Subject: Six-rotor spraying drone for our farm catalogue

We sell sprayers to farmers and contract sprayers through rural dealers. Many have small, wet or sloping plots that a tractor damages or can't reach. We want a battery-powered spraying drone with six rotors, and expect to sell 200 a year.

It must lift 16 litres (16 kg) of spray, lay a swath of at least 4 m and empty its tank within 8 minutes. One charge must cover a sortie of 0.18 hours, from full tank to empty. Ready to fly, it has to stand inside a 3 m square. For the road it packs down, by hand and without tools, to 1.25 by 1.25 m of van floor and 0.9 m of height. Two people lift it, so it may weigh no more than 25 kg with batteries and an empty tank.

Our customers already own six-cell packs: 22.2 V, 17 Ah, 74 x 210 x 64 mm, 2.1 kg. Please use those. The filler must take the usual DIN 71 canister cap, with its 71 x 6 mm thread. The machine works outdoors, gets wet with spray and fertiliser, and sees -10 to 70 °C, counting a closed van in summer.

We are a milling and turning shop with two fitters, who must finish four machines a week. We can pay for steel moulds only for parts smaller than a hand; tools for anything larger must be simple and cheap. The works cost should stay near 6,000 euros without batteries.

---

### What the liquid and the van ask for

I budget 13.5 kg for the machine and 4.2 kg for two packs. With 16 kg of spray it takes off at 33.7 kg, or 331 N, so each rotor hovers at 55 N. For climbing and gusts I want twice that, 110 N, and this is the load case for the arms. Landing with a full tank is taken at 2 g.

The van is the harder limit. A machine nearly 2.5 m across has to shrink to 1.25 m without growing taller than 0.9 m.

### Rotor size and battery

I choose 740 mm propellers, 860 mm from the centre. Neighbouring discs clear each other by 860 - 740 = 120 mm, and the span is 2 x (860 + 370) = 2,460 mm.

The two packs run in series at 44.4 V and hold 755 Wh. In parallel they would need twice the current, and four times the heat in the same copper. The draw is estimated at 100 A full and 45 A empty, a mean of 3,200 W. Over 0.18 h that takes 576 Wh, 76% of the charge. With 600 mm propellers, hover power rises by 740/600 and the sortie takes about 710 Wh, which leaves almost no reserve. Propellers of 920 mm would just fit the 3 m square, but they lengthen each arm by 180 mm. With the hinge left in place, the machine then stands 951 mm high.

### Arms that hang down

Arms could fold sideways. Turned 90 degrees, the rotors lie 608 mm from the centre, and opposite motors measure 1,300 mm across; even the smallest square round all six is about 1,259 mm. Turned on to 100 degrees they fit, in about 1,190 mm. But the hinge pin then stands upright, and lift, with its moment of some 47 N m, no longer presses the joint shut.

So the arms fold down, about hinges 428 mm out. The hubs then reach 540 mm from the centre, about 1,080 mm across. The noses of the motor pods hang 39 mm above the floor. The landing gear gets its height from this, and the nozzles can stay on.

### A joint that thrust closes

The hinge pin lies 30 mm below the tube's axis, so lift presses the joint's faces together. Its moment is 110 N x 0.432 m = 47.5 N m. I allow 1.2 kN on the 8 mm hollow stainless pin, which bends it to less than 120 MPa.

The latch on top only holds up the arm. About 1.5 kg, taken at the rotor, pulls 1.5 x 9.81 x 432 / 61 = 104 N through the link. An eccentric sets 500 N of preload, nearly five times that. The lever passes dead centre, and a spring leaf drops over its tip. No tool is needed. The hanging arm rests on a land in the fork, so the latch carries none of it.

### Frame and tubes

Two 2.5 mm plates, 48 mm apart, hold each 40 x 36 mm arm tube in two slit clamps. Plates and tubes are phenolic laminate, about half as dense as aluminium. The bending moment at the outer clamp is 110 N x 0.592 m = 65 N m, or about 30 MPa in the whole tube. A hole for a key screw there would lie on the stretched side and could triple that at its edge. At some 90 MPa the laminate may tear in flight, so the outer clamp holds the tube by its pinch alone. Only the inner clamp, where the bending has run out, has a key screw. Both are the same piece, and the outer one's tapped hole stays empty. The first tubes get a proof load before the first flight, and it must include twist.

The splayed legs are 22 mm tubes. At 2 g each carries 165 N, which bends it to 28 MPa at the brace. Landing on one skid, on a slope, doubles that, so a leg needs a proof load too.

### A tank through the middle

Set on top of the deck, a tank 390 mm deep would bring the machine to about 976 mm. I pass it through the frame instead. Its lower body is 180 by 320 mm, inside a 190 by 330 mm opening, and it widens to 210 by 433 mm above. The cap and handle stay on top. Two brackets carry it by grooves in its sides. The packs lie on trays to its left and right.

### Drive pods

Each motor turns its propeller directly. At 55 N the propeller runs at 3,900 x √(55/110) = 2,760 rpm and takes about 2.1 N m; at 110 N it takes about 4.2. The motor gives 3 N m lasting and 6 peak. I buy the stator and magnet ring as a kit, and make the base, shaft and bell. Two sealed 6900 bearings carry the rotor. Radial vanes under the bell's top draw air through the windings whichever way it turns, so all six bells are the same.

The speed controller sits under the motor in a finned aluminium mount, behind a foam gasket. It limits thrust to 110 N, at 48 A.

### Spraying without a boom

A 4 m boom would overrun the 3 m square and need folds of its own. Four nozzles hang under the side and rear rotors instead, 430 and 860 mm from the centre line, and spray into the downwash. Each 110-015 tip passes 0.59 L/min at 3 bar, together 2.4 L/min. A bought 5 L/min diaphragm pump covers that, and a flowmeter warns of an empty tank. Hoses run outside the tubes, with a loop at each side hinge.

### Making 200 a year

The tool limit and the cost aim settle the large parts. Canopy and belly cover are vacuum-formed in ASA, and the tank is rotomoulded in HDPE. Plates and trays are routed, tubes are sawn and drilled in a jig. Joints and pods are milled, and pins, sockets and motor parts turned. Tank brackets and clamp caps are cut from extruded lengths. Only small repeated parts, such as skid tees and lamp lenses, get steel moulds.

### Wiring, assembly and service

Two 12 AWG wires and a signal lead run inside each arm, with slack and a braided sheath at the hinge. Six controllers at 48 A make 288 A, so the battery plugs are rated at 300 A. The distribution board is varnished and lies under a closed part of the upper plate.

The fitters build six arms on the bench, screw them to the lower plate, plug them in and close the upper plate. Trays, landing gear, tank, hoses, electronics and canopy follow, then propellers and packs. Every connection to a pod is a plug, so one can be changed without soldering. Packs come out by straps and plugs.

### Check against the brief

- **16 L, 16 kg:** met; about 19 L of room in the tank (3 in its foot, 9 up to the shoulder, 7 above), and 660 N of thrust against 331 N of weight.
- **0.18 h sortie:** to be tested; calculated at 76% of the charge. Packs at -10 °C give less, which must still be worked in. Hovering with a full tank throughout would drain the packs in 10 minutes.
- **4 m swath:** to be tested, since downwash reshapes the fans.
- **Empty in 8 minutes:** met at 3 bar, 16 / 2.36 = 6.8 minutes.
- **3 m square:** met, 2.46 m.
- **Van space:** met, about 1.08 by 1.0 m and 771 mm high.
- **Packing by hand:** met; each lever takes about 25 N at its tip.
- **25 kg:** met at 17.7 kg. The many milled parts may add 15%, which still gives only 20.4 kg but takes the sortie to about 89% of the charge, so those parts must be weighed and lightened.
- **Customers' packs and DIN 71 cap:** sizes met, with 84 mm between the hangers for a 74 mm pack, and a 71 x 6 mm neck. Packs with other connectors need 8 mm bullet plugs. Whether the packs can give 288 A for seconds is still to be asked.
- **-10 to 70 °C, spray:** to be tested, except for the packs: lithium-polymer cells must not be left in a van at 70 °C, where they can catch fire. A label on the rear panel, under the canopy's edge, warns the user to take both packs out of the parked van and keep them cool. For the packs this need is missed, and the buyer has yet to say whether that rule is workable. Motor temperature is the main doubt: estimates give 100 °C in the winding when hovering full in air at 45 °C.
- **Four machines a week:** to be tested on the first batch, once the milling and fitting hours are added up.
- **6,000 euros:** not costed; every part must be priced before release. Identical arms, simple large tools, stock tube and bought motor kits serve it.

design.py (build123d, millimetres) builds the pieces and their assembly, and ends with product, the parts list, where each made piece names the folder of its shop programs. Its other words: bodies: what moves as one, the first standing still; joins: how the copies of a body hold; joints: a tree, each at 0 in the pose drawn; stops: copies that meet at the end of a range; loops: pins that close a linkage; cables: drawn only; order: each copy with the way it comes from, and how far; show: about six seconds of the product at work; beside: lies by the product; limbs: a latch, tab or flap that bends as part of its piece; yearly: how many are made in a year; spec: the ratings, loads, sizes and flows of such a product; drives: what moves each axis; tools: tool points with their payload; balances: it walks, flies, swims or balances. Part 1 of 4:

FILE: design.py
"""Six-rotor crop sprayer with folding arms, a 16 L tank and four pressure nozzles. The nose points to -y."""

import math
from bisect import bisect
from functools import cache
from itertools import accumulate

from build123d import *


UP = (Align.CENTER, Align.CENTER, Align.MIN)
DOWN = (Align.CENTER, Align.CENTER, Align.MAX)
SIDES = (1, -1)
CLEAR = {3: 3.4, 4: 4.5, 5: 5.5}  # clearance holes
EASE, EASE_DEEP = 2.2, 6.5  # inside corners of shallow and of deep milled walls

# ---- Layout; all heights below are counted from the plane of the arms
ARM_Z, ARM_ANGLES = 559, (0, 60, 120, 180, 240, 300)
HINGE_R, ROTOR_R = 428, 860
TUBE_D, TUBE_WALL, TUBE_SEAT = 40, 2, 40.1
PROP_ANGLES = (88, 141, 25, 92, 157, 31)
HANDS = (1, -1, 1, -1, 1, -1)  # 1 turns anticlockwise, seen from above
NOZZLE_ARMS = (0, 1, 2, 3)

# ---- Centre frame, under the canopy
PLATE_T, DECK = 2.5, 24  # the plates lie DECK above and below the arms
TOP, BOTTOM = DECK + PLATE_T, -DECK - PLATE_T
PLATE_HALF = [(98, -305), (112, -256), (167, -223), (277, -33), (277, 33), (167, 223), (110, 256)]
PLATE_OPENING = (190, 330, 60)  # width, length, corner
STUB_WINDOW, WINDOW_CORNER = (239, 38, 36), 8  # radius, length, width
LOWER_WINDOWS = [(0, 217, 124, 42), (154, 48, 40, 192)]  # x, y, width, length; each has its mirror image
UPPER_WINDOWS = [(0, 212, 124, 44), (163, -3, 56, 76), (146, 135, 66, 44), (146, -140, 66, 34), (217, 72, 30, 60), (217, -72, 30, 60)]  # shut over the board
PILLAR_THREAD, PILLAR_DRILLED = 8, 10
STUB_START, CLAMP_RS, CLAMP_W, CLAMP_T, CLAMP_GAP = 202, (210, 268), 36, 6, 0.5
CLAMP_SCREW, CLAMP_THREAD, KEY_HOLE, PILOT_HOLE = 14.5, (6.5, 7.5), 3.1, 5.7  # only the inner clamp is keyed, clear of the tube's bending; the screw's head is a pilot in the lower plate
CLAMP_BOLT, CLAMP_LUG, CLAMP_SLIT = 27, (30, 12), 2  # the pinch screw, and the reach and half height of its lug
CLAMP_FLANK = 22.5  # a flank from the block's corner backs the lug this far out
SPACER_D, SPACERS = 7, [(s * x, y) for x, y in ((88, -295), (205, -138), (205, 138)) for s in SIDES]
BRACKET_X, BRACKET_Y, BRACKET_L, BRACKET_FOOT = 123, 45, 106, 4
BRACKET_SCREWS = [(s * BRACKET_X, t * BRACKET_Y) for s in SIDES for t in SIDES]
POST, POST_X, TAIL_Y, PANEL_W = 10, 92, 256, 208
LABEL, LABEL_Z = (160, 22, 0.3), -14  # on the rear panel, below the canopy's rim
POSTS = [(s * POST_X, TAIL_Y - POST / 2) for s in SIDES]
LUG_W, LUG_H, LUG_X, LUG_YS, LUG_ACCESS = 76, 11, 28, (-297, 246), 10.5
LUG_SCREWS = [(s * LUG_X, y) for y in LUG_YS for s in SIDES]
GROMMET_D, DECK_HOLES, PUMP_HOLE = 20, [(62, -264), (-62, -264)], (165, -72)
BELLY_WALL, BELLY_DEEP, BELLY_FLANGE, BELLY_TOP, BELLY_END = 1.2, 112, (214, 378, 66), (192, 332, 58), (180, 294, 52)
BELLY_SCREWS = [(s * 30, t * 180) for s in SIDES for t in SIDES]

# ---- Electrics
BOARD_W, BOARD_L, BOARD_T, BOARD_Y, BOARD_POST = 72, 100, 2, -240, 15
BOARD_TOP = -DECK + BOARD_POST + BOARD_T
BOARD_HOLES = [(s * 30, t * 44) for s in SIDES for t in SIDES]
OUTLET_YS, OUTLET_X, XT60 = (-22, 0, 22), 24, (33, 16, 8.4)  # plugged XT60PW pairs along both edges
AUX_PLUGS, XT30, MAIN_PADS = [(8, -36), (-8, -36)], (16, 10.2, 5.2), [(-10, 22), (10, 22)]
PLUG_PITCH, PLUG_HOLE, AUX_PITCH, AUX_HOLE, LEAD_HOLE = 7.2, 2.7, 5, 1.8, 6.2
SOCKET_D, BULLET_D, SOCKET_Y, SOCKET_XS = 12, 8, -106, (-167, -147, 147, 167)  # plus, minus, plus, minus
SOCKET_H, SOCKET_NUT, PLUG_L = 10, 4, 42
TAPE_T, UNIT_H = 2, 15
UNITS = {"Flight controller": (0, -261, 72, 46), "Power module": (-172, -85, 40, 54), "Radio receiver": (172, -85, 40, 54), "CAN hub": (172, 75, 40, 54), "GNSS puck": (-160, 75, 58, 58)}
STAND_H, STAND_DS, STAND_WALL, STAND_FOOT, STAND_SCREW = 54, (24, 36), 1.2, (54, 28, 2.5), 22  # lifts the GNSS puck to just under the canopy
STAND_SCREWS = [(UNITS["GNSS puck"][0], UNITS["GNSS puck"][1] + s * STAND_SCREW) for s in SIDES]
SIGNAL_PLUG, SIGNAL_SOCKET = (12, 3, 8), 4
SIGNAL_LANES = {1: (4.5, 1, -2.5, -6, -9.5, 14, 18), -1: (4.5, 1, -2.5, 14, 18)}  # sockets in the flight controller's right and left side

# ---- Battery trays
TRAY_X, TRAY_W, TRAY_Z, TRAY_EDGE = 157, 102, -178, 8
TRAY_BARS, TRAY_BAR, TRAY_RIB = range(-119, 122, 48), 10, 6
TRAY_YS, RAIL_YS, PUMP_YS = (TRAY_BARS[0], TRAY_BARS[-1]), (TRAY_BARS[1], TRAY_BARS[-1]), TRAY_BARS[3:5]  # the bars that take the hangers, the rails and the pump
TRAY_EAR, TRAY_EYE, LEG_GROMMET_D = 20, 38, 28  # two ears brace each tray against the legs
HANGER_D, HANGER_X = 6, 45  # a gate of 84 for the pack
HANGERS = [(s * TRAY_X + t * HANGER_X, y) for s in SIDES for y in TRAY_YS for t in SIDES]
RAIL_T, RAIL_BEND, RAIL_FOOT, RAIL_H, RAIL_NOTCH = 1.5, 1.5, 6, 18, (30, 5)
RAIL_PAD, RAIL_PAD_X = (24, 10, 3), 27  # foam between each lip and the pack
BATTERY, BATTERY_Y, PAD = (74, 210, 64), sum(RAIL_YS) / 2, (70, 20, 5)  # six cells, 17 Ah, between the lips of the two rails
STRAP_YS, STRAP_W, STRAP_T = (BATTERY_Y - 70, BATTERY_Y + 70), 20, 1.2  # a pad lies under each strap

# ---- Landing gear
LEG_D, SKID_D, GEAR_WALL, LIGHT_WALL, SPLAY, LEG_Y = 22, 20, 1.5, 1, 18, 70
SKID_X, SKID_Z, SKID_L, BRACE_Z = 368, -536, 582, -290  # high enough for the arms to hang with their nozzles on
FOAM_D, FOAM_BORE, FOAM_L, FOAM_EDGE = 46, 19.5, 200, 8  # stretched over the skid
LEG_TOP_X = SKID_X - (BOTTOM - SKID_Z) * math.tan(math.radians(SPLAY))
BRACE_X = SKID_X - (BRACE_Z - SKID_Z) * math.tan(math.radians(SPLAY))
TO_SKID, TO_BRACE = ((BOTTOM - z) / math.cos(math.radians(SPLAY)) for z in (SKID_Z, BRACE_Z))
SOCKET_FLANGE, SOCKET_STEP, SOCKET_OD, SOCKET_L, SOCKET_SEAT, SOCKET_BOLT = 44, 11.5, 27, 50, 6, 36
SOCKET_THREADS = {11: 11, -7: 17}  # place: depth
SOCKET_SCREWS = [(x, s * 15) for x in SOCKET_THREADS for s in SIDES]
TEE_OD, TEE_BRANCH_OD, TEE_L, TEE_REACH, TEE_FLOOR, TEE_THROAT, TEE_BOLT, TEE_PAD = 27.6, 26.8, 34, 44, 15, 19.6, 32, 14.5

# ---- Folding joint, from the plane where the sleeves meet
SLEEVE_D, INNER_L, OUTER_L, SLEEVE_SHOULDER, SLEEVE_BORE, SLEEVE_BLOCK = 46, 60, 72, 8, 36, 13
MOUTH_R = 2  # the loom slides over this round edge
KEEL_W, KEEL_FLOOR, PINCH_Z, PINCH_R, PINCH_FIRST, PINCH_SEAT = 14, -23.6, -28, 4.5, 29, 5
SLIT, SLIT_SAW, SLIT_TOP, SLIT_END = 1.5, 40, -18.5, 30
LOCK_XS, LOCK_SPOT, SPOT_D, PINCH_SPOT_D = {-1: 30, 1: 40}, 0.5, 8, 6  # cross bolts of the inner and the outer sleeve
PIVOT_Z, KNUCKLE_R, FORK_W, TONGUE_W, HINGE_PIN_D, HINGE_PIN_BORE, BUSH_D, FOLD = -30, 7, 36, 22, 8, 4, 10, 90
KNUCKLE_CORNER, FORK_ROOF, FORK_DEEP, LATCH_PLAY = 3.7, PIVOT_Z + 9.5, KNUCKLE_R + 1, 0.05
HEEL_Z, HEEL_H = -42, 6  # the hanging arm's tongue lies on this land in the fork, and not on the latch
EAR_PIN, LEVER_PIN, EAR_R, LATCH_PIN_D, LATCH_PIN_HOLE = (-6.5, 31), (6.5, 34.5), 6.5, 4, 3.98
THROW, ECCENTRIC_D, JOURNAL_D, PIN_PLAY = 0.7, 6.5, 8, 0.04  # an eccentric under the link sets the preload to 500 N and takes up wear
LINK_PIN = (EAR_PIN[0], EAR_PIN[1] - THROW)
LATCH_W, LATCH_SLOT, LINK_W, EYE_R, ROOT_EYE_R = 24, 10, 9.4, 4.2, 5.5
LEVER_ARM, LEVER_L, LEVER_TILT, LEVER_TOP, LEVER_FOOT = 45, 61, 6, 2.5, 58  # shut, it lies 12 degrees past centre
ARCH_Z, THROAT_R, ARCH_R, ARCH_RISE = 36, 10, 14.2, 2  # the arch is a spring of 1.8 kN/mm
NIB_L, NIB_W, RIDGE_Z = 4, 4, 25.5  # a leaf spring on the outer sleeve's ridge drops over the nib at the lever's tip
CATCH_T, CATCH_W, CATCH_BEND, CATCH_START, CATCH_X, CATCH_SCREWS = 0.4, 10, 1.6, 45, 69.3, (49, 57)
CATCH_WINDOW, WINDOW_EASE, CATCH_KNEE, CATCH_TAB, CATCH_FLARE, CATCH_SWING = (5, 38.5, 44.3), 0.4, 47, 5, 35, 8  # window: width, bottom, top
CATCH_ROOT = RIDGE_Z + CATCH_T + CATCH_BEND
TOGGLE_PIN = (LEVER_PIN[0] + LEVER_ARM * math.cos(math.radians(LEVER_TILT)), LEVER_PIN[1] + LEVER_ARM * math.sin(math.radians(LEVER_TILT)))
LINK_L = math.dist(LINK_PIN, TOGGLE_PIN)
HUNG_PIN = (LEVER_PIN[1] - PIVOT_Z, PIVOT_Z - LEVER_PIN[0])  # the lever's pin with the arm hanging
SPREAD = math.acos((LINK_L**2 + LEVER_ARM**2 - math.dist(LINK_PIN, HUNG_PIN) ** 2) / (2 * LINK_L * LEVER_ARM))
LEVER_SLOT_END = LEVER_ARM + (EYE_R - LEVER_TOP * math.cos(SPREAD)) / math.sin(SPREAD) + 2  # clear of the link
LEVER_SWING = FOLD - LEVER_TILT + math.degrees(math.atan2(LINK_PIN[1] - HUNG_PIN[1], LINK_PIN[0] - HUNG_PIN[0]) - math.asin(LINK_L * math.sin(SPREAD) / math.dist(LINK_PIN, HUNG_PIN)))

# ---- Motor mount, from the rotor's axis
CRADLE_START, COLLAR_START, TUBE_END, POD_START, NOSE_R = -111, -53, -48, -46, 58
SHELL_R, FLANGE_W, FLANGE_LOW, CAP_FLANGE, CAP_THREAD, POD_CORNER = 23, 58, -7, 4.5, 11, 6
POD_BOTTOM, NOSE_TOP, SEAT_LOW, SEAT_Z, ROOF_Z = -24, 2, 11.5, 14, 11
BAY_W, BAY_START, BAY_NOSE_R, BAY_LOW, BAY_R, BAY_CORNER = 47, -43.5, 54.5, -1, 39, 4.2  # the controller's bay
FIN_SLOT, FIN_ROOT, FIN_TOP, FIN_XS = 4.4, 25, -5, range(-38, 40, 7)
COMB_XS, CAP_SCREWS, CAP_LOCK_X = (-105, -94, -83, -76, -69), [(x, s * 25.5) for x in (-99.5, -88.5) for s in SIDES], -80  # the comb stops short of the collar
CAP_RIDGE = (8, 24)  # width and top of the land for the screw that keys the tube
COVER_SCREWS, COVER_BOSS, COVER_THREAD = [(x, s * 20) for x in (-39, 33) for s in SIDES], 4, (7.5, 9.5)
COVER_W, COVER_T, COVER_FINS, COVER_FIN_H, COVER_PAD, COVER_PILOT, GASKET_T, GASKET_GAP = 52, 2.5, (-10, 0, 10), 2.5, 25, (16, 12), 2, 1.3
COVER_STOP = 5.6  # bosses round the screws limit the gasket's squeeze
COVER_Z = POD_BOTTOM - GASKET_GAP
WIRE_HOLE_D, WIRE_HOLE_Z = 18, -7.5
LOOM_SOCKET_X, LOOM_NOSE, LOOM_SEAL_D, LOOM_GRIP = -41.5, (11, 7), 14.5, (17, 22)  # the loom's plug fills the grommet
WINDOW_W, WINDOW_TOP, LAMP_X, LAMP_W, LAMP_H, LAMP_T = 38, -10, 47, 42, 13, 1.6
LAMP_PADS, LAMP_PAD_Y = (3, -3), -3.8
ESC, ESC_X = (44, 36, 18), -11
ESC_NOSE, BULLET_Z, PHASE_PLUG, LAMP_PLUG, LAMP_SOCKET = ESC_X + ESC[0] / 2, -21, (5.5, 12), (9, 5, 4), (14.5, -13)  # plugs in its nose
PHASES, PHASE_HOLE = [(-28 * math.cos(math.radians(a)), 28 * math.sin(math.radians(a))) for a in (-20, 0, 20)], 8

# ---- Motor
BELL_D, RING_LOW, BELL_SEAM, BELL_TOP, BELL_SPIGOT, BELL_LOW, BELL_SKIN, BELL_HUB = 84, 15.5, 47, 54, 82.6, 44, 1.5, 34
BASE_D, BASE_TOP, BASE_TUBE, BASE_PILOT, BASE_BORE = 43, 20.5, 28, 3, 20
BEARING, BEARING_ZS, SHAFT_D, SHAFT_HEAD, SHAFT_HEAD_ZS = (10, 22, 6), (12, 38), 10, 14, (52.5, 55.5)  # 6900
MOTOR_SCREWS = [(18 * math.cos(math.radians(a)), 18 * math.sin(math.radians(a))) for a in (45, 135, 225, 315)]
STATOR_R, STACK, SLOTS, POLES, AIR_GAP, MAGNET_T, YOKE, TOOTH_TIP = 38, (24, 39), 24, 28, 0.5, 1.5, (50, 54), 6.4
VANES, VANE_T, VANE_EASE, FAN_EYE = 8, 1.5, 4.2, 60  # the fan under the bell's top
FAN_OUTLET_D, FAN_OUTLET_ZS = 76, (48, 50.5)  # the groove round the bell's rim, which opens between the vanes
THRUST_WASHER, SPRING_GAP, SPRING_H = (12, 4.3, 3), 0.6, 0.8  # the upper bearing finds its own height on a wave spring, and is bonded there
BOND, BEARING_SPACER = 0.025, (13, SHAFT_D + 0.2)  # glue line under the stator and the magnet ring

# ---- Propeller hub
HUB_PAD, HUB_PAD_H, HUB_WAIST, WASHER_T, HUB_POST_X, HUB_POST, BRIDGE_T, BLADE_PIN_D = (22, 34), 4, 14, 1.6, 14.5, (13, 7.5), 5.4, 6
POST_THREAD, HUB_PILOT, BRIDGE_SEAT, BRIDGE_EDGE = (9, 12), (SHAFT_HEAD + 0.1, 2), (BLADE_PIN_D + 0.1, 3.6), 1
BLADE_FLOAT, WAVE_SEAT, PIN_HOLE = 0.2, (12.5, 0.5), BLADE_PIN_D - 0.02  # a wave washer sunk in the bridge keeps each blade's friction
HUB_SCREWS = [(s * 6.5, t * 12.4) for s in SIDES for t in SIDES]  # four M3 on a 28 mm circle

# ---- Spray line: 8 x 6 hose, 12 x 8 suction hose
HOSE_D, SUCTION_D, PORT_DEEP, COLLET_SHANK, COLLET_H = 8, 12, 10, 5, 4
DROP_D, DROP_END, ROD_TOP, ROD_END, ROD_SLOT, ROD_SCREW_Z = 25, -96, -61, -178, (-99, -129, 9), -86
COLLAR_D, COLLAR_H, VALVE_Z, NOZZLE_Z, TIP_Z = 24, 14, -197, -216, -258
UNION, UNION_TILT, UNION_L, HOSE_KNEE = (-62, -54), 42, 38, (47, -122)
SUCTION_X, SUCTION_Z, ELBOW_Z, PUMP_Z, PUMP_D, PUMP_SCREWS = 197, -334, -365, -210, 50, [(s * 18, y) for y in PUMP_YS for s in SIDES]
METER_X, METER_YS, PUMP_OUTLET_Y, OUTLET_SEAL = 112, (8, 68), -8, 2
OUTLET_FLOOR = -0.85 * OUTLET_SEAL
COCK_Z, COCK_D, COCK_BODY, COCK_HANDLE = -297.5, 12, (19, 12), (6, 24, 4)  # shut-off cock in the outlet, its handle to the rear
STRAINER_H, STRAINER_SLOT, SCREEN_SLOT = 30, 0.3, 0.6  # the tips' orifice is 1.2
FITTING_D, FITTING_REACH, ELBOW_REACH, TEE_XS = 14, 20, 26, (0, 200, -200)
TIE_RS = {0: (630, 712), 1: (570, 630, 700), 2: (570, 630, 700), 3: (640, 698)}
HOSE_TURNS = {0: -55, 1: -90, 2: -90, 3: -125}  # where the hose lies on each tube, from the arm's left
STUB_TIE_R, SLEEVE_TIE_R, STUB_HOSE_TURN, TIE_W, TIE_T = 330, 409, 25, 3.6, 1

# ---- Canopy: half of it, rib by rib from nose to tail, heights from the arm plane
RING_STEP = 9  # between the sections of a sculpted shell
CANOPY_WALL, CANOPY_RIM, CANOPY_CROWN = 1.2, -30, 119
CANOPY_RIBS = [  # skirt (x, y); top edge (x, y, z); crease (x, y, z) and its step; tank opening (x, y, z)
    ((0, -328), (0, -319, 54), (0, -275, 78), 0, (0, -225, 98)),
    ((58, -327), (56, -318, 54), (52, -274, 78), 0, (38, -224, 98)),
    ((96, -322), (93, -313, 54), (88, -271, 77), 0, (60, -220, 98)),
    ((120, -311), (113, -304, 53), (108, -266, 76), 1, (74, -212, 98)),
    ((129, -288), (122, -283, 54), (120, -252, 80), 3, (82, -202, 100)),
    ((133, -270), (130, -262, 50), (130, -234, 87), 6, (87, -190, 102)),
    ((162, -270), (156, -260, 47), (141, -212, 95), 7, (90, -175, 105)),
    ((193, -254), (178, -248, 47), (152, -188, 101), 7, (93, -155, 107)),
    ((232, -180), (212, -172, 56), (168, -135, 108), 6, (97, -115, 111)),
    ((266, -108), (249, -98, 57), (184, -78, 111), 5, (99, -70, 113)),
    ((287, -46), (279, -42, 53), (197, -30, 112), 6, (100, -30, 114)),
    ((292, 0), (285, 0, 53), (197, 0, 112), 7, (100, 0, 114)),
    ((287, 46), (276, 42, 55), (190, 40, 112), 6, (100, 30, 114)),
    ((254, 125), (240, 118, 59), (176, 105, 110), 3, (98, 85, 112)),
    ((217, 208), (202, 200, 58), (162, 172, 103), 0, (93, 145, 105)),
    ((188, 252), (174, 244, 53), (140, 212, 91), 0, (85, 175, 99)),
    ((150, 272), (140, 264, 48), (110, 230, 83), 0, (68, 188, 96)),
    ((80, 276), (74, 268, 46), (58, 234, 80), 0, (38, 192, 94)),
    ((0, 277), (0, 269, 46), (0, 235, 80), 0, (0, 193, 94)),
]
NOTCH_R, NOTCH_RS, TAIL_RIM, TAIL_HALF = 23, (260, 340), 6, 150  # arm notches; the rim is cut higher across the tail
VENT = ((199, -25), (187, 38), 4)  # slit along each crease
SEAL_LAND, SEAL_SQUEEZE, SEAL_T = 4, 1.5, 6  # a foam strip under the opening's edge shuts the gap to the tank

# ---- Tank, 16 L and air
TANK_WALL, TANK_GAP = 3, 2.5
TANK_ROWS = [(-262, 84, -86, 40, 44), (-150, 87, -136, 126, 50), (-40, 89, -156, 156, 55), (50, 90, -160, 160, 55)]  # z, half width, nose, tail, corner
TANK_FOOT_R, TANK_SHOULDER, TANK_BLENDS = 20, 36, (2, 4, 2, 2)  # blends under the shoulder, at the handle, the neck and the drain
TANK_HALF, TANK_WAIST, TANK_NOSE, TANK_TAIL = 105, -15, -233, 200
TANK_SIDE_R, TANK_END_R, TANK_CORNER, TANK_EDGE_R = 1400, 600, 32, 13
TANK_CROWN, TANK_CROWN_Y, TANK_DOME = 129, -20, 1600
NECK_Y, NECK_D, NECK_TOP = 143, 71, 163  # DIN 71 canister neck, 71 x 6
HANDLE = [(-184, 94), (-48, 201), (26, 201), (92, 76)]  # middle line (y, z)
HANDLE_PLAN, HANDLE_DEEP, HANDLE_BEND, HANDLE_FOOT = [(29, -200), (14, -10), (12, 120)], 22, 45, 108
DRAIN_Y, DRAIN_D, DRAIN_END, NECK_MOUTH, DRAIN_MOUTH = -36, 32, -280, 55, 20
NECK_PITCH, DRAIN_PITCH, NECK_THREAD_Z, DRAIN_THREAD_Z = 6, 4, NECK_TOP - 17, DRAIN_END + 2
THREAD_H, THREAD_PLAY, THREAD_GRIP, THREAD_TURNS, FLANK = 0.37, 0.05, 0.27, 2, math.tan(math.radians(30))  # height, play and overlap as shares of the pitch
NECK_ROOT, DRAIN_ROOT, SCREEN_FLANGE = NECK_D - 2 * THREAD_H * NECK_PITCH, DRAIN_D - 2 * THREAD_H * DRAIN_PITCH, 59
GROOVE_X, GROOVE_Z, GROOVE_H, GROOVE_L = 92, 62, 14, 113  # seats of the brackets
CAP_H, CAP_WALL, CAP_RIBS, CAP_SEAL, CAP_BORE = 33, 3, 8, 3, (NECK_D / 2 + 0.4, NECK_D / 2 - 0.1)
CAP_Z = NECK_TOP + 0.85 * CAP_SEAL + CAP_WALL - CAP_H

# ---- Blade: stations (radius, ahead, behind, pitch angle, thickness)
BLADE_SWING = (-110, 114)  # back and forward, until the blade meets the hub's post
PROP_R, BLADE_PIVOT, BLADE_Z, ROOT_R, ROOT_H = 370, 30, 67, 11, 8
BLADE_ROWS = [(36, 8, 8, 0, 7), (45, 12, 12, 6, 7), (54, 21, 25, 14, 7), (66, 26, 33, 18, 6.5), (90, 28, 35, 18, 6), (130, 27, 34, 16, 5), (180, 24, 30, 13, 4.2),
              (240, 20, 24, 10, 3.4), (300, 16, 19, 8, 2.7), (345, 13, 15, 7, 2.2), (362, 11, 13, 7, 1.9), (PROP_R, 6, 5, 7, 1.2)]
HUB_TOP, STACK_TOP = BLADE_Z - ROOT_H / 2 - WASHER_T, BLADE_Z + ROOT_H / 2 + WASHER_T
BRIDGE_Z = STACK_TOP + BLADE_FLOAT

# ---- Blade holder: slid over two folded blades and pressed on their tube, for carrying; off the aircraft in flight
HOLDER_T, HOLDER_WEB, HOLDER_BORE, HOLDER_MOUTH, HOLDER_NECK, HOLDER_SLOT = 10, 10.5, 38, 33, 30, (51, 10)
HOLDER_SPOTS = [(s * 70, y) for s in SIDES for y in (520, 640, 760)]


# ---------------------------------------------------------------- features that many pieces share
def polar(radius, degrees, across=0):
    c, s = math.cos(math.radians(degrees)), math.sin(math.radians(degrees))
    return (radius * c - across * s, radius * s + across * c)


def facing(at, way, x_dir=None):
    """A place at a point, with its z along way."""
    return Plane(at, x_dir=x_dir, z_dir=way).location


def hole(at, way, d, depth, point=False):
    """A round hole from at, along way; with point, it ends in a drill's 140 degree cone."""
    with BuildPart(Plane(at, z_dir=way)) as tool:
        Cylinder(d / 2, depth, align=UP)
        if point:
            with Locations((0, 0, depth)):
                Cone(d / 2, 0, d / 2 * math.tan(math.radians(20)), align=UP)
    return tool.part


def turned(*outline):
    """A solid of revolution about z, from its (radius, height) outline."""
    with BuildPart() as piece:
        with BuildSketch(Plane.XZ):
            with BuildLine():
                Polyline(*outline, close=True)
            make_face()
        revolve(axis=Axis.Z)
    return piece.part


def ring(outer, inner, low, high):
    return turned((inner / 2, low), (outer / 2, low), (outer / 2, high), (inner / 2, high))


def inside_corners(sketch):
    """The corners of a sketch that a cutter leaves round."""
    face, corners = sketch.faces()[0], []
    for vertex in sketch.vertices():
        ways = [(e.position_at(0.02) if (e @ 0 - Vector(vertex)).length < 1e-4 else e.position_at(0.98)) - Vector(vertex) for e in sketch.edges() if min((e @ t - Vector(vertex)).length for t in (0, 1)) < 1e-4]
        between = sum((w.normalized() for w in ways), Vector())
        if len(ways) == 2 and between.length > 0.2 and not face.is_inside(Vector(vertex) + between.normalized() * 0.05):
            corners.append(vertex)
    return corners


def make_tube(d, wall, length, holes=()):
    with BuildPart() as tube:
        with BuildSketch():
            Circle(d / 2)
            Circle(d / 2 - wall, mode=Mode.SUBTRACT)
        extrude(amount=length)
        for z, way, size, both in holes:
            add(hole(Vector(0, 0, z) + Vector(way) * d, -Vector(way), size, d * (1 + both)), mode=Mode.SUBTRACT)
    return tube.part


# ---------------------------------------------------------------- canopy, tank and blades
def smoothed(points, closed):
    """The polygon with every corner cut once."""
    pairs = zip(points, points[1:] + points[:1] * closed)
    cut = [p for a, b in pairs for p in (a * 0.75 + b * 0.25, a * 0.25 + b * 0.75)]
    return cut if closed else [points[0], *cut[1:-1], points[-1]]


def shell_body(half_rings, inset):
    """A smooth symmetric solid inside a cage of half rings, listed from the bottom up; its skin is moved inward by inset."""
    rings = [smoothed([*ring, *(Vector(-p.X, p.Y, p.Z) for p in ring[-2:0:-1])], True) for ring in half_rings]
    fine = list(zip(*(smoothed(smoothed(smoothed(list(rib), False), False), False) for rib in zip(*rings))))
    run = [0, *accumulate(sum((p - q).length for p, q in zip(a, b)) / len(a) for a, b in zip(fine, fine[1:]))]
    count, rings = round(run[-1] / RING_STEP), []
    for k in range(count + 1):
        i = min(bisect(run, run[-1] * k / count), len(run) - 1)
        share = (run[-1] * k / count - run[i - 1]) / (run[i] - run[i - 1])
        rings.append([p + (q - p) * share for p, q in zip(fine[i - 1], fine[i])])
    wires, last = [], len(rings) - 1
    for k, ring in enumerate(rings):
        below, above = rings[max(k - 1, 0)], rings[min(k + 1, last)]
        outward = [(ring[(i + 1) % len(ring)] - ring[i - 1]).cross(above[i] - below[i]).normalized() for i in range(len(ring))]
        points = [p - n * inset for p, n in zip(ring, outward)]
        if k in (0, last):
            level = sum(p.Z for p in points) / len(points)
            points = [Vector(p.X, p.Y, level) for p in points]
        wires.append(Wire([Edge.make_spline(points, periodic=True, parameters=list(range(len(points) + 1)))]))
    return Solid.make_loft(wires)


@cache
def canopy_body(inset):
    ribs = []
    for skirt, edge, crease, step, opening in CANOPY_RIBS:
        skirt, edge, crease, opening = Vector(*skirt, CANOPY_RIM - 8), Vector(edge), Vector(crease), Vector(opening)
        slope = crease - edge
        ribs.append([skirt, skirt + (edge - skirt) * 0.4, skirt + (edge - skirt) * 0.8, edge, edge + slope * 0.3 + Vector(0, 0, 2 - step / 3),
                     edge + slope * 0.75 + Vector(0, 0, 2 - step), crease, (crease + opening) / 2 + Vector(0, 0, 2), opening, Vector(opening.X / 2, opening.Y / 2, CANOPY_CROWN)])
    return shell_body([list(ring) for ring in zip(*ribs)], inset)


def tank_outline(gap):
    """The barrel-sided plan of the tank's top, grown by gap."""
    wide, nose, tail = TANK_HALF + gap, TANK_NOSE - gap, TANK_TAIL + gap
    with BuildSketch() as plan:
        with Locations((wide - TANK_SIDE_R - gap, TANK_WAIST)):
            Circle(TANK_SIDE_R + gap)
        with Locations((TANK_SIDE_R + gap - wide, TANK_WAIST)):
            Circle(TANK_SIDE_R + gap, mode=Mode.INTERSECT)
        with Locations((0, nose + TANK_END_R + gap)):
            Circle(TANK_END_R + gap, mode=Mode.INTERSECT)
        with Locations((0, tail - TANK_END_R - gap)):
            Circle(TANK_END_R + gap, mode=Mode.INTERSECT)
        fillet([v for v in plan.vertices() if abs(v.Y) > 150 and abs(v.X) > 50], TANK_CORNER + gap)
    return plan.sketch


def make_canopy():
    with BuildPart() as canopy:
        add(canopy_body(0))
        with Locations((0, 0, CANOPY_RIM)):
            Box(800, 800, 50, align=DOWN, mode=Mode.SUBTRACT)
        add(canopy_body(CANOPY_WALL), mode=Mode.SUBTRACT)
        with BuildSketch(Plane.XY.offset(60)):
            add(tank_outline(TANK_GAP))
            for side in SIDES:
                a, b = (Vector(side * x, y) for x, y in VENT[:2])
                with Locations((a + b) / 2):
                    SlotCenterToCenter((b - a).length, VENT[2], rotation=math.degrees(math.atan2(b.Y - a.Y, b.X - a.X)))
        extrude(amount=70, mode=Mode.SUBTRACT)
        for angle in ARM_ANGLES:
            with BuildSketch(Plane.YZ.rotated((0, 0, angle)).offset(NOTCH_RS[0])):
                with Locations((0, -NOTCH_R)):
                    SlotCenterToCenter(2 * NOTCH_R, 2 * NOTCH_R, rotation=90)
            extrude(amount=NOTCH_RS[1] - NOTCH_RS[0], mode=Mode.SUBTRACT)
        with Locations((0, 290, TAIL_RIM)):
            Box(2 * TAIL_HALF, 80, 50, align=DOWN, mode=Mode.SUBTRACT)
    return canopy.part


def make_canopy_seal():
    """A strip stuck under the edge of the tank's opening, drawn into the tank's wall by its squeeze."""
    with BuildPart() as seal:
        with BuildSketch(Plane.XY.offset(60)):
            add(tank_outline(TANK_GAP + SEAL_LAND))
            add(tank_outline(-SEAL_SQUEEZE), mode=Mode.SUBTRACT)
        extrude(amount=70)
        add(canopy_body(CANOPY_WALL + 0.1), mode=Mode.INTERSECT)
        add(Pos(0, 0, -SEAL_T) * canopy_body(CANOPY_WALL + 0.1), mode=Mode.SUBTRACT)
    return seal.part


def thread_ridge(root, crest, pitch, start):
    """Right-hand turns of a moulded thread, which begin and end on the +y side."""
    foot, shoulder = root + math.copysign(0.6, root - crest), crest + math.copysign(0.08, root - crest)
    with BuildPart() as turn:
        with BuildLine():
            Helix(pitch, pitch, root, center=(0, 0, start))
        with BuildSketch(Plane.XZ):
            corners = [(r, start + s * (pitch / 8 + abs(r - crest) * FLANK)) for r, s in ((foot, -1), (shoulder, -1), (crest, 0), (shoulder, 1), (foot, 1))]
            Polygon(*corners[::1 if crest > root else -1], align=None)
        sweep(is_frenet=True)
    return [Pos(0, 0, k * pitch) * Rot(0, 0, 90) * turn.part for k in range(THREAD_TURNS)]


def neck_thread(d, pitch, start):
    return thread_ridge(d / 2 - THREAD_H * pitch, d / 2 - THREAD_PLAY * pitch, pitch, start)


def cap_thread(d, pitch, start, side):
    """Bears on the side of the neck's thread that lies away from the mouth."""
    return thread_ridge(d / 2, d / 2 - (THREAD_PLAY + THREAD_GRIP) * pitch, pitch, start + side * (pitch / 4 + THREAD_GRIP * pitch * FLANK + 0.1))


def handle_body(inset):
    """An arch over the tank, wider at its front foot."""
    with BuildPart() as handle:
        with BuildSketch(Plane.YZ):
            with BuildLine():
                FilletPolyline(*HANDLE, radius=HANDLE_BEND)
                offset(amount=HANDLE_DEEP / 2 - inset, side=Side.BOTH)
            make_face()
        extrude(amount=40, both=True)
        with BuildSketch(Plane.XY.offset(60)):
            with BuildLine():
                right, left = (ThreePointArc(*[(s * (w - inset), y) for w, y in HANDLE_PLAN[::s]]) for s in SIDES)
                Line(right @ 1, left @ 0)
                Line(left @ 1, right @ 0)
            make_face()
        extrude(amount=200, mode=Mode.INTERSECT)
        with Locations((0, 0, HANDLE_FOOT)):
            Box(100, 500, 100, align=DOWN, mode=Mode.SUBTRACT)
        fillet([e for e in handle.edges() if abs(e.center().X) > 5 and e.center().Z > HANDLE_FOOT + 1], 7 - inset)
    return handle.part


@cache
def tank_body(inset):
    with BuildPart() as lower:
        for k, (z, wide, nose, tail, corner) in enumerate(TANK_ROWS):
            below, above = TANK_ROWS[max(k - 1, 0)], TANK_ROWS[min(k + 1, len(TANK_ROWS) - 1)]
            front, back = (inset * math.hypot(1, (above[i] - below[i]) / (above[0] - below[0])) for i in (2, 3))
            with BuildSketch(Plane.XY.offset(z)):
                with Locations((0, (nose + front + tail - back) / 2)):
                    RectangleRounded(2 * (wide - inset), tail - back - nose - front, corner - inset)
        loft()
        if inset:
            split(bisect_by=Plane.XY.offset(TANK_ROWS[0][0] + inset))
        fillet(lower.edges().group_by(Axis.Z)[0], TANK_FOOT_R - inset)
    with BuildPart() as tank:
        with BuildSketch(Plane.XY.offset(TANK_SHOULDER + inset)):
            add(tank_outline(-inset))
        extrude(amount=120)
        with Locations((0, TANK_CROWN_Y, TANK_CROWN - TANK_DOME)):
            Sphere(TANK_DOME - inset, rotation=(0, 90, 0), mode=Mode.INTERSECT)
        fillet(tank.faces().filter_by(GeomType.SPHERE).edges(), TANK_EDGE_R - inset)
        fillet(tank.faces().sort_by(Axis.Z)[0].edges(), 6 - inset)
        neck = hole((0, NECK_Y, NECK_TOP - inset), (0, 0, -1), NECK_ROOT - 2 * inset, 70)
        drain = hole((0, DRAIN_Y, DRAIN_END + inset), (0, 0, 1), DRAIN_ROOT - 2 * inset, 30)
        for part, blend in zip((lower.part, handle_body(inset), neck, drain), TANK_BLENDS):
            add(part)
            fillet(tank.edges(Select.NEW), blend + inset)
        with BuildPart(mode=Mode.PRIVATE) as groove:
            with BuildSketch(Plane.YZ.offset(GROOVE_X - inset)):
                with Locations((0, GROOVE_Z)):
                    RectangleRounded(GROOVE_L + 2 * inset, GROOVE_H + 2 * inset, 3 + inset)
            extrude(amount=30)
            fillet(groove.faces().sort_by(Axis.X)[0].edges(), 0.5 + inset)
        add([groove.part, Rot(0, 0, 180) * groove.part], mode=Mode.SUBTRACT)
        for y, *sizes in [] if inset else [(NECK_Y, NECK_D, NECK_PITCH, NECK_THREAD_Z), (DRAIN_Y, DRAIN_D, DRAIN_PITCH, DRAIN_THREAD_Z)]:
            with Locations((0, y)):
                add(neck_thread(*sizes))
    return tank.part


def make_tank():
    with BuildPart() as tank:
        add(tank_body(0))
        add(tank_body(TANK_WALL), mode=Mode.SUBTRACT)
        with Locations((0, NECK_Y, NECK_TOP)):
            Cylinder(NECK_MOUTH / 2, 4 * TANK_WALL, mode=Mode.SUBTRACT)
        with Locations((0, DRAIN_Y, DRAIN_END)):
            Cylinder(DRAIN_MOUTH / 2, 4 * TANK_WALL, mode=Mode.SUBTRACT)
    return tank.part


def make_blade(hand):
    """Along x from its pin; hand 1 leads toward +y, for a rotor that turns anticlockwise seen from above."""
    with BuildPart() as blade:
        for radius, ahead, behind, pitch, thick in BLADE_ROWS:
            slope, x = math.tan(math.radians(pitch)), radius - BLADE_PIVOT
            camber = 0.2 * thick * (pitch > 0)
            at = lambda share, lift: (hand * (ahead - share * (ahead + behind)), (ahead - share * (ahead + behind)) * slope + lift)
            with BuildSketch(Plane.YZ.offset(x)):
                with BuildLine():
                    upper = Bezier(at(0, 0.12 * thick), at(0.12, 0.75 * thick + camber), at(0.5, 0.5 * thick + camber), at(1, 0.06 * thick))
                    lower = Bezier(at(1, -0.06 * thick), at(0.5, camber - 0.5 * thick), at(0.12, camber - 0.75 * thick), at(0, -0.12 * thick))
                    Line(upper @ 1, lower @ 0)
                    Line(lower @ 1, upper @ 0)
                make_face()
        loft()
        Cylinder(ROOT_R, ROOT_H)
        Cylinder(BLADE_PIN_D / 2 + 0.05, ROOT_H, mode=Mode.SUBTRACT)
    return blade.part


def make_blade_holder():
    """Round the origin of its tube, with y up to the blades."""
    slots = [(s * (HOLDER_WEB + HOLDER_SLOT[0]) / 2, BLADE_Z) for s in SIDES]
    with BuildPart() as holder:
        with BuildSketch() as outline:
            Circle(HOLDER_BORE / 2 + HOLDER_WEB)
            Rectangle(HOLDER_NECK, BLADE_Z, align=(Align.CENTER, Align.MIN))
            with Locations((0, BLADE_Z)):
                SlotOverall(2 * HOLDER_SLOT[0] + 3 * HOLDER_WEB, HOLDER_SLOT[1] + 2 * HOLDER_WEB)
            fillet(inside_corners(outline), 8)
            Circle(HOLDER_BORE / 2, mode=Mode.SUBTRACT)
            Rectangle(HOLDER_MOUTH, HOLDER_BORE, align=(Align.CENTER, Align.MAX), mode=Mode.SUBTRACT)
            fillet([v for v in outline.vertices() if v.Y < -1 and abs(v.X) < HOLDER_MOUTH / 2 + 0.1], 2)
            with Locations(slots):
                SlotOverall(*HOLDER_SLOT, mode=Mode.SUBTRACT)
        extrude(amount=HOLDER_T)
    return holder.part


def make_canopy_lug(y):
    """Glued inside the nose or the tail of the canopy, and screwed down from under the deck."""
    way = math.copysign(1, y)
    with BuildPart() as lug:
        with BuildSketch(Plane.XY.offset(TOP)):
            with Locations((0, y + way * 17)):
                RectangleRounded(LUG_W, 48, 4)
        extrude(amount=LUG_H)
        add(canopy_body(CANOPY_WALL + 0.1), mode=Mode.INTERSECT)  # leaves the glue line
        with Locations([(s * LUG_X, y, TOP) for s in SIDES]):
            Cylinder(2, 8, align=UP, mode=Mode.SUBTRACT)
    return lug.part


def make_nose_lug():
    return make_canopy_lug(LUG_YS[0])


def make_tail_lug():
    return make_canopy_lug(LUG_YS[1])


def belly_well(grow, beyond):
    with BuildPart() as well:
        for share in (-beyond, 1 + beyond):
            wide, long, corner = (a + (b - a) * share for a, b in zip(BELLY_TOP, BELLY_END))
            with BuildSketch(Plane.XY.offset(-BELLY_DEEP * share)):
                RectangleRounded(wide + 2 * grow, long + 2 * grow, corner + grow)
        loft(ruled=True)
    return well.part


def make_belly_cover():
    """A flange against the lower plate, and a sleeve round the tank."""
    with BuildPart() as belly:
        with BuildSketch():
            RectangleRounded(*BELLY_FLANGE)
            with Locations(BELLY_SCREWS):
                Circle(CLEAR[3] / 2, mode=Mode.SUBTRACT)
        extrude(amount=-BELLY_WALL)
        add(belly_well(BELLY_WALL, 0))
        add(belly_well(0, 0.05), mode=Mode.SUBTRACT)
    return belly.part


def make_outlet_gasket():
    """Under the drain neck."""
    return ring(DRAIN_D - 2, DRAIN_MOUTH, 0, OUTLET_SEAL)


def bracket_section():
    low, high, tip, web = GROOVE_Z - GROOVE_H / 2 + 0.6, GROOVE_Z + GROOVE_H / 2, GROOVE_X + 0.6, TANK_HALF + 3
    return [(web, TOP), (BRACKET_X + 8, TOP), (BRACKET_X + 8, TOP + BRACKET_FOOT), (web + 3, TOP + BRACKET_FOOT), (web + 3, low + 2.5), (tip + 2.5, low + 2.5),
            (tip + 2.5, high - 2.5), (TANK_HALF, high - 2.5), (TANK_HALF, high), (tip, high), (tip, low), (web, low)]


def make_tank_bracket():
    """Its tongue carries the tank by the groove in its side."""
    with BuildPart() as bracket:
        with BuildSketch(Plane.XZ):
            Polygon(*bracket_section(), align=None)
        extrude(amount=BRACKET_L / 2, both=True)
        with Locations([(BRACKET_X, s * BRACKET_Y, TOP) for s in SIDES]):
            Cylinder(CLEAR[3] / 2, BRACKET_FOOT, align=UP, mode=Mode.SUBTRACT)
    return bracket.part


# ---------------------------------------------------------------- centre frame
CLAMP_SCREWS = [polar(r, a, s * CLAMP_SCREW) for a in ARM_ANGLES for r in CLAMP_RS for s in SIDES]
KEY_SCREWS = [polar(CLAMP_RS[0], a) for a in ARM_ANGLES]
LEG_SCREWS = [(s * (LEG_TOP_X + x), s * (t * LEG_Y + y)) for s in SIDES for t in SIDES for x, y in SOCKET_SCREWS]
BOARD_SCREWS = [(x, BOARD_Y + y) for x, y in BOARD_HOLES]
PILLARS = SPACERS + BRACKET_SCREWS + POSTS


def make_plate(holes, windows):
    with BuildPart() as plate:
        with BuildSketch() as outline:
            Polygon(*PLATE_HALF, *[(-x, y) for x, y in PLATE_HALF[::-1]], align=None)
            fillet(outline.vertices(), 6)
            RectangleRounded(*PLATE_OPENING, mode=Mode.SUBTRACT)
            with PolarLocations(STUB_WINDOW[0], len(ARM_ANGLES)):
                RectangleRounded(*STUB_WINDOW[1:], WINDOW_CORNER, mode=Mode.SUBTRACT)
            for x, y, wide, long in windows:
                with Locations([(across, y) for across in {x, -x}]):
                    RectangleRounded(wide, long, WINDOW_CORNER, mode=Mode.SUBTRACT)
            for d, places in holes:
                with Locations(places):
                    Circle(d / 2, mode=Mode.SUBTRACT)
        extrude(amount=PLATE_T)
    return plate.part


LOWER_HOLES = [(CLEAR[3], PILLARS + HANGERS + BOARD_SCREWS + BELLY_SCREWS + CLAMP_SCREWS), (CLEAR[4], LEG_SCREWS), (PILOT_HOLE, KEY_SCREWS), (LUG_ACCESS, LUG_SCREWS),
               (SOCKET_D + 0.5, [(x, SOCKET_Y) for x in SOCKET_XS]), (GROMMET_D, [PUMP_HOLE])]
UPPER_HOLES = [(CLEAR[3], PILLARS + LUG_SCREWS + CLAMP_SCREWS + STAND_SCREWS), (GROMMET_D, DECK_HOLES)]


def make_lower_plate():
    return make_plate(LOWER_HOLES, LOWER_WINDOWS)


def make_upper_plate():
    return make_plate(UPPER_HOLES, UPPER_WINDOWS)


def make_rear_panel():
    with BuildPart() as panel:
        with BuildSketch():
            RectangleRounded(PANEL_W, 2 * TOP, 3)
            with Locations([(s * POST_X, 0) for s in SIDES]):
                Circle(CLEAR[3] / 2, mode=Mode.SUBTRACT)
        extrude(amount=PLATE_T)
    return panel.part


def make_root_clamp():
    """A slit block, pinched on a tube that lies along x, and screwed to both plates; the inner one is also keyed."""
    reach, half = CLAMP_LUG
    with BuildPart() as clamp:
        with BuildSketch(Plane.YZ) as outline:
            Circle(SHELL_R)
            Rectangle(CLAMP_W, 2 * DECK)
            Rectangle(reach, 2 * half, align=(Align.MIN, Align.CENTER))
            Polygon((CLAMP_W / 2, -DECK), (CLAMP_FLANK, -half), (CLAMP_FLANK, half), (CLAMP_W / 2, DECK), align=None)
            fillet(inside_corners(outline), EASE)
            Circle(TUBE_SEAT / 2, mode=Mode.SUBTRACT)
            Rectangle(reach, CLAMP_SLIT, align=(Align.MIN, Align.CENTER), mode=Mode.SUBTRACT)
        extrude(amount=CLAMP_T / 2, both=True)
        add([hole((0, CLAMP_BOLT, 0), (0, 0, 1), CLEAR[3], half), hole((0, CLAMP_BOLT, 0), (0, 0, -1), 3, half), hole((0, 0, 0), (0, 0, -1), 3, DECK)], mode=Mode.SUBTRACT)
        for d, depth, point in ((3, CLAMP_THREAD[0], False), (2.5, CLAMP_THREAD[1], True)):
            add([hole((0, s * CLAMP_SCREW, t * DECK), (0, 0, -t), d, depth, point) for s in SIDES for t in SIDES], mode=Mode.SUBTRACT)
    return clamp.part


def end_thread(z, way):
    return hole((0, 0, z), (0, 0, way), 3, PILLAR_THREAD) + hole((0, 0, z), (0, 0, way), 2.5, PILLAR_DRILLED, True)


def make_pillar(d, length):
    """A round pillar with an M3 thread in each end."""
    with BuildPart() as pillar:
        Cylinder(d / 2, length, align=UP)
        for z, way in ((0, 1), (length, -1)):
            add(end_thread(z, way), mode=Mode.SUBTRACT)
    return pillar.part


def make_spacer():
    return make_pillar(SPACER_D, 2 * DECK)


def make_hanger():
    return make_pillar(HANGER_D, BOTTOM - TRAY_Z)


def make_board_post():
    return ring(SPACER_D, 3, 0, BOARD_POST)


def make_panel_post():
    with BuildPart() as post:
        Box(POST, POST, 2 * DECK, align=UP)
        for z, way in ((0, 1), (2 * DECK, -1)):
            add(end_thread(z, way), mode=Mode.SUBTRACT)
        add(hole((0, POST / 2, DECK), (0, -1, 0), 3, POST), mode=Mode.SUBTRACT)
    return post.part


def make_gnss_stand():
    """A hollow cone on a screwed foot."""
    (low, high), (long, wide, thick) = (d / 2 for d in STAND_DS), STAND_FOOT
    with BuildPart() as stand:
        with BuildSketch():
            SlotOverall(long, wide, rotation=90)
            with Locations([(0, s * STAND_SCREW) for s in SIDES]):
                Circle(CLEAR[3] / 2, mode=Mode.SUBTRACT)
        extrude(amount=thick)
        Cone(low, high, STAND_H, align=UP)
        Cone(low - STAND_WALL, high - STAND_WALL - 0.2, STAND_H - STAND_WALL, align=UP, mode=Mode.SUBTRACT)
    return stand.part


def make_distribution_board():
    with BuildPart() as board:
        with BuildSketch():
            RectangleRounded(BOARD_W, BOARD_L, 3)
            with Locations(BOARD_HOLES):
                Circle(1.6, mode=Mode.SUBTRACT)
            with Locations(MAIN_PADS):
                Circle(LEAD_HOLE / 2, mode=Mode.SUBTRACT)
            with Locations([(s * OUTLET_X, y + t * PLUG_PITCH / 2) for s in SIDES for y in OUTLET_YS for t in SIDES]):
                Circle(PLUG_HOLE / 2, mode=Mode.SUBTRACT)
            with Locations([(x + t * AUX_PITCH / 2, y) for x, y in AUX_PLUGS for t in SIDES]):
                Circle(AUX_HOLE / 2, mode=Mode.SUBTRACT)
        extrude(amount=BOARD_T)
    return board.part


def make_pad(wide, long, thick):
    with BuildPart() as pad:
        with BuildSketch():
            RectangleRounded(wide, long, 3)
        extrude(amount=thick)
    return pad.part


def make_damping_pad():
    return make_pad(36, 42, TAPE_T)


def make_battery_pad():
    return make_pad(*PAD)


def make_rail_pad():
    return make_pad(*RAIL_PAD)


def make_warning_label():
    return make_pad(*LABEL)


TRAY_EYES = [(SKID_X - (TRAY_Z - PLATE_T / 2 - SKID_Z) * math.tan(math.radians(SPLAY)) - TRAY_X, t * LEG_Y) for t in SIDES]
TRAY_HOLES = [(CLEAR[3], [(t * HANGER_X, y) for y in (TRAY_YS[0], *RAIL_YS) for t in SIDES] + PUMP_SCREWS), (LEG_GROMMET_D, TRAY_EYES)]

def make_battery_tray():
    """A lattice of crossed ribs, from its underside up, with two ears round the legs; the left one is turned over."""
    half = TRAY_W / 2 - TRAY_BAR
    with BuildSketch() as bay:
        long = TRAY_BARS[1] - TRAY_BARS[0] - TRAY_BAR
        Rectangle(2 * half, long)
        for s in SIDES:
            Rectangle(4 * half, TRAY_RIB, rotation=s * math.degrees(math.atan2(long, 2 * half)), mode=Mode.SUBTRACT)
        fillet(bay.vertices(), 3.2)
    with BuildPart() as tray:
        with BuildSketch() as outline:
            with Locations((0, sum(TRAY_YS) / 2)):
                RectangleRounded(TRAY_W, TRAY_YS[1] - TRAY_YS[0] + 2 * TRAY_EDGE, 3)
            with Locations(TRAY_EYES):
                Rectangle(TRAY_EYES[0][0], TRAY_EAR, align=(Align.MAX, Align.CENTER))
                Circle(TRAY_EYE / 2)
            fillet(inside_corners(outline), 3.2)
            with Locations([(0, (a + b) / 2) for a, b in zip(TRAY_BARS, TRAY_BARS[1:])]):
                add(bay.sketch, mode=Mode.SUBTRACT)
            for d, places in TRAY_HOLES:
                with Locations(places):
                    Circle(d / 2, mode=Mode.SUBTRACT)
        extrude(amount=PLATE_T)
    return tray.part


RAIL_WALL = (BATTERY[1] - RAIL_YS[1] + RAIL_YS[0]) / 2 + RAIL_PAD[2]  # from the screws to the inside of the upturned lip


def make_tray_rail():
    """An angle across a tray at each end of the pack, with its lip toward +y."""
    with BuildPart() as rail:
        with BuildSketch(Plane.YZ) as section:
            Polygon((-RAIL_FOOT, 0), (RAIL_WALL + RAIL_T, 0), (RAIL_WALL + RAIL_T, RAIL_H), (RAIL_WALL, RAIL_H), (RAIL_WALL, RAIL_T), (-RAIL_FOOT, RAIL_T), align=None)
            fillet([v for v in section.vertices() if v.X > 0 and v.Y < 0.1], RAIL_BEND + RAIL_T)
            fillet([v for v in section.vertices() if abs(v.X - RAIL_WALL) < 0.01 and v.Y < 2], RAIL_BEND)
        extrude(amount=TRAY_W / 2, both=True)
        with Locations((0, RAIL_WALL, RAIL_H)):
            Box(RAIL_NOTCH[0], 10, RAIL_NOTCH[1], align=DOWN, mode=Mode.SUBTRACT)
        with Locations([(s * HANGER_X, 0) for s in SIDES]):
            Cylinder(CLEAR[3] / 2, RAIL_T, align=UP, mode=Mode.SUBTRACT)
    return rail.part


# ---------------------------------------------------------------- landing gear
LEG_SOCKET = [(9, 10), (SOCKET_FLANGE / 2, 10), (SOCKET_FLANGE / 2, -SOCKET_STEP), (SOCKET_OD / 2, -SOCKET_STEP), (SOCKET_OD / 2, 0.5 - SOCKET_L), (SOCKET_OD / 2 - 0.5, -SOCKET_L),
              (LEG_D / 2 + 0.55, -SOCKET_L), (LEG_D / 2 + 0.05, 0.5 - SOCKET_L), (LEG_D / 2 + 0.05, -SOCKET_SEAT), (9, -SOCKET_SEAT)]


def make_leg_socket():
    """Along the leg, from the point where its axis meets the lower plate."""
    plate = Rot(0, SPLAY, 0)
    with BuildPart() as socket:
        add(turned(*LEG_SOCKET))
        split(bisect_by=Plane(plate), keep=Keep.BOTTOM)
        for x, y in SOCKET_SCREWS:
            add(plate * hole((x, y, 0), (0, 0, -1), 4, SOCKET_THREADS[x]), mode=Mode.SUBTRACT)
        add(hole((0, SOCKET_OD, -SOCKET_BOLT), (0, -1, 0), CLEAR[3], 2 * SOCKET_OD), mode=Mode.SUBTRACT)
    return socket.part


def tee_blank(lean):
    """A ring along z, and a branch that leaves toward +x, lean degrees above square."""
    with BuildPart() as tee:
        Cylinder(TEE_OD / 2, TEE_L)
        add(hole((0, 0, 0), Vector(1, 0, 0).rotate(Axis.Y, -lean), TEE_BRANCH_OD, TEE_REACH))
        for x, z in tee_bolt_places(lean):
            for s in SIDES:
                with Locations(facing((x, s * (TEE_PAD - 2.5), z), (0, s, 0))):
                    Cone(4.5, 4.2, 2.5, align=UP)
    return tee.part


def skid_tee_cores():
    """The three bores, with half a degree of draft."""
    draft, deep = math.tan(math.radians(0.55)), TEE_REACH - TEE_FLOOR
    half = turned((0, 0), (SKID_D / 2 + 0.05, 0), (SKID_D / 2 + 0.05 + draft * TEE_L, TEE_L), (0, TEE_L))
    branch = turned((0, 0), (TEE_THROAT / 2 - draft * TEE_FLOOR, 0), (TEE_THROAT / 2, TEE_FLOOR), (LEG_D / 2 + 0.05, TEE_FLOOR), (LEG_D / 2 + 0.05 + draft * deep, TEE_REACH), (0, TEE_REACH))
    return [half, Rot(180, 0, 0) * half, Rot(0, 90, 0) * branch]


def tee_bolt_places(lean):
    return (0, 0), polar(TEE_BOLT, lean)


def tee_bolt_holes(lean):
    return [hole((x, TEE_PAD, z), (0, -1, 0), CLEAR[3], 2 * TEE_PAD) for x, z in tee_bolt_places(lean)]


def make_skid_tee():
    with BuildPart() as tee:
        add(tee_blank(0))
        add(skid_tee_cores() + tee_bolt_holes(0), mode=Mode.SUBTRACT)
    return tee.part


def brace_clamp_seats():
    """The room for the leg and for the brace."""
    return [hole((0, 0, -2 * TEE_L), (0, 0, 1), LEG_D, 4 * TEE_L), hole((0, 0, 0), Vector(1, 0, 0).rotate(Axis.Y, -SPLAY), SKID_D, 2 * TEE_REACH)]


def make_brace_clamp(side):
    """The half of a split tee that lies toward y = side; its ends are drafted from the split."""
    with BuildPart() as clamp:
        with BuildSketch(Plane.XZ.offset(-side * CLAMP_GAP)):
            Rectangle(TEE_OD + 2, TEE_L - 0.2)
            with Locations(polar(TEE_REACH / 2, SPLAY)):
                Rectangle(TEE_REACH - 0.2, TEE_BRANCH_OD + 2, rotation=SPLAY)
        extrude(amount=-side * TEE_PAD, taper=1)
        add(tee_blank(SPLAY), mode=Mode.INTERSECT)
        add(brace_clamp_seats() + tee_bolt_holes(SPLAY), mode=Mode.SUBTRACT)
    return clamp.part


LEG_L, BRACE_L = TO_SKID - TEE_FLOOR - SOCKET_SEAT, 2 * (BRACE_X - TEE_FLOOR)
LEG_HOLES = [(TO_SKID - TEE_FLOOR - s, (0, 1, 0), CLEAR[3], True) for s in (SOCKET_BOLT, TO_BRACE)] + [(TEE_BOLT - TEE_FLOOR, (1, 0, 0), CLEAR[3], True)]
BRACE_HOLES = [(z, (0, 1, 0), CLEAR[3], True) for z in (TEE_BOLT - TEE_FLOOR, BRACE_L - TEE_BOLT + TEE_FLOOR)]
SKID_HOLES = [(SKID_L / 2 + s * LEG_Y, (0, 1, 0), CLEAR[3], True) for s in SIDES]


def make_leg():
    return make_tube(LEG_D, GEAR_WALL, LEG_L, LEG_HOLES)


def make_brace():
    return make_tube(SKID_D, LIGHT_WALL, BRACE_L, BRACE_HOLES)


def make_skid():
    return make_tube(SKID_D, GEAR_WALL, SKID_L, SKID_HOLES)


def make_foam_sleeve():
    with BuildPart() as sleeve:
        Cylinder(FOAM_D / 2, FOAM_L, align=UP)
        fillet(sleeve.edges().filter_by(GeomType.CIRCLE), FOAM_EDGE)
        Cylinder(FOAM_BORE / 2, FOAM_L, align=UP, mode=Mode.SUBTRACT)
    return sleeve.part


# ---------------------------------------------------------------- arms and folding joints
STUB_L, OUTER_TUBE_L = HINGE_R - SLEEVE_SHOULDER - STUB_START, ROTOR_R + TUBE_END - HINGE_R - SLEEVE_SHOULDER
STUB_HOLES = [(CLAMP_RS[0] - STUB_START, (1, 0, 0), KEY_HOLE, False), (HINGE_R - LOCK_XS[-1] - STUB_START, (0, 1, 0), CLEAR[3], True)]
OUTER_TUBE_HOLES = [(LOCK_XS[1] - SLEEVE_SHOULDER, (0, 1, 0), CLEAR[3], True), (OUTER_TUBE_L + CAP_LOCK_X - TUBE_END, (-1, 0, 0), 4.2, False)]


def make_stub():
    return make_tube(TUBE_D, TUBE_WALL, STUB_L, STUB_HOLES)


def make_outer_tube():
    return make_tube(TUBE_D, TUBE_WALL, OUTER_TUBE_L, OUTER_TUBE_HOLES)


def pinch_xs(way):
    return [way * PINCH_FIRST, way * ((OUTER_L if way > 0 else INNER_L) - PINCH_R)]


def tongue_room(low):
    with BuildSketch() as room:
        with Locations((0, FORK_ROOF)):
            RectangleRounded(TONGUE_W, FORK_ROOF - low, 1.6, align=(Align.CENTER, Align.MAX))
    return room.sketch


FORK_ROOMS = [(HEEL_Z - 5, KNUCKLE_R), (HEEL_Z + HEEL_H, FORK_DEEP)]  # down to, and how deep: the first leaves the heel's land


def knuckle_low(way):
    return PIVOT_Z - KNUCKLE_R if way > 0 else HEEL_Z
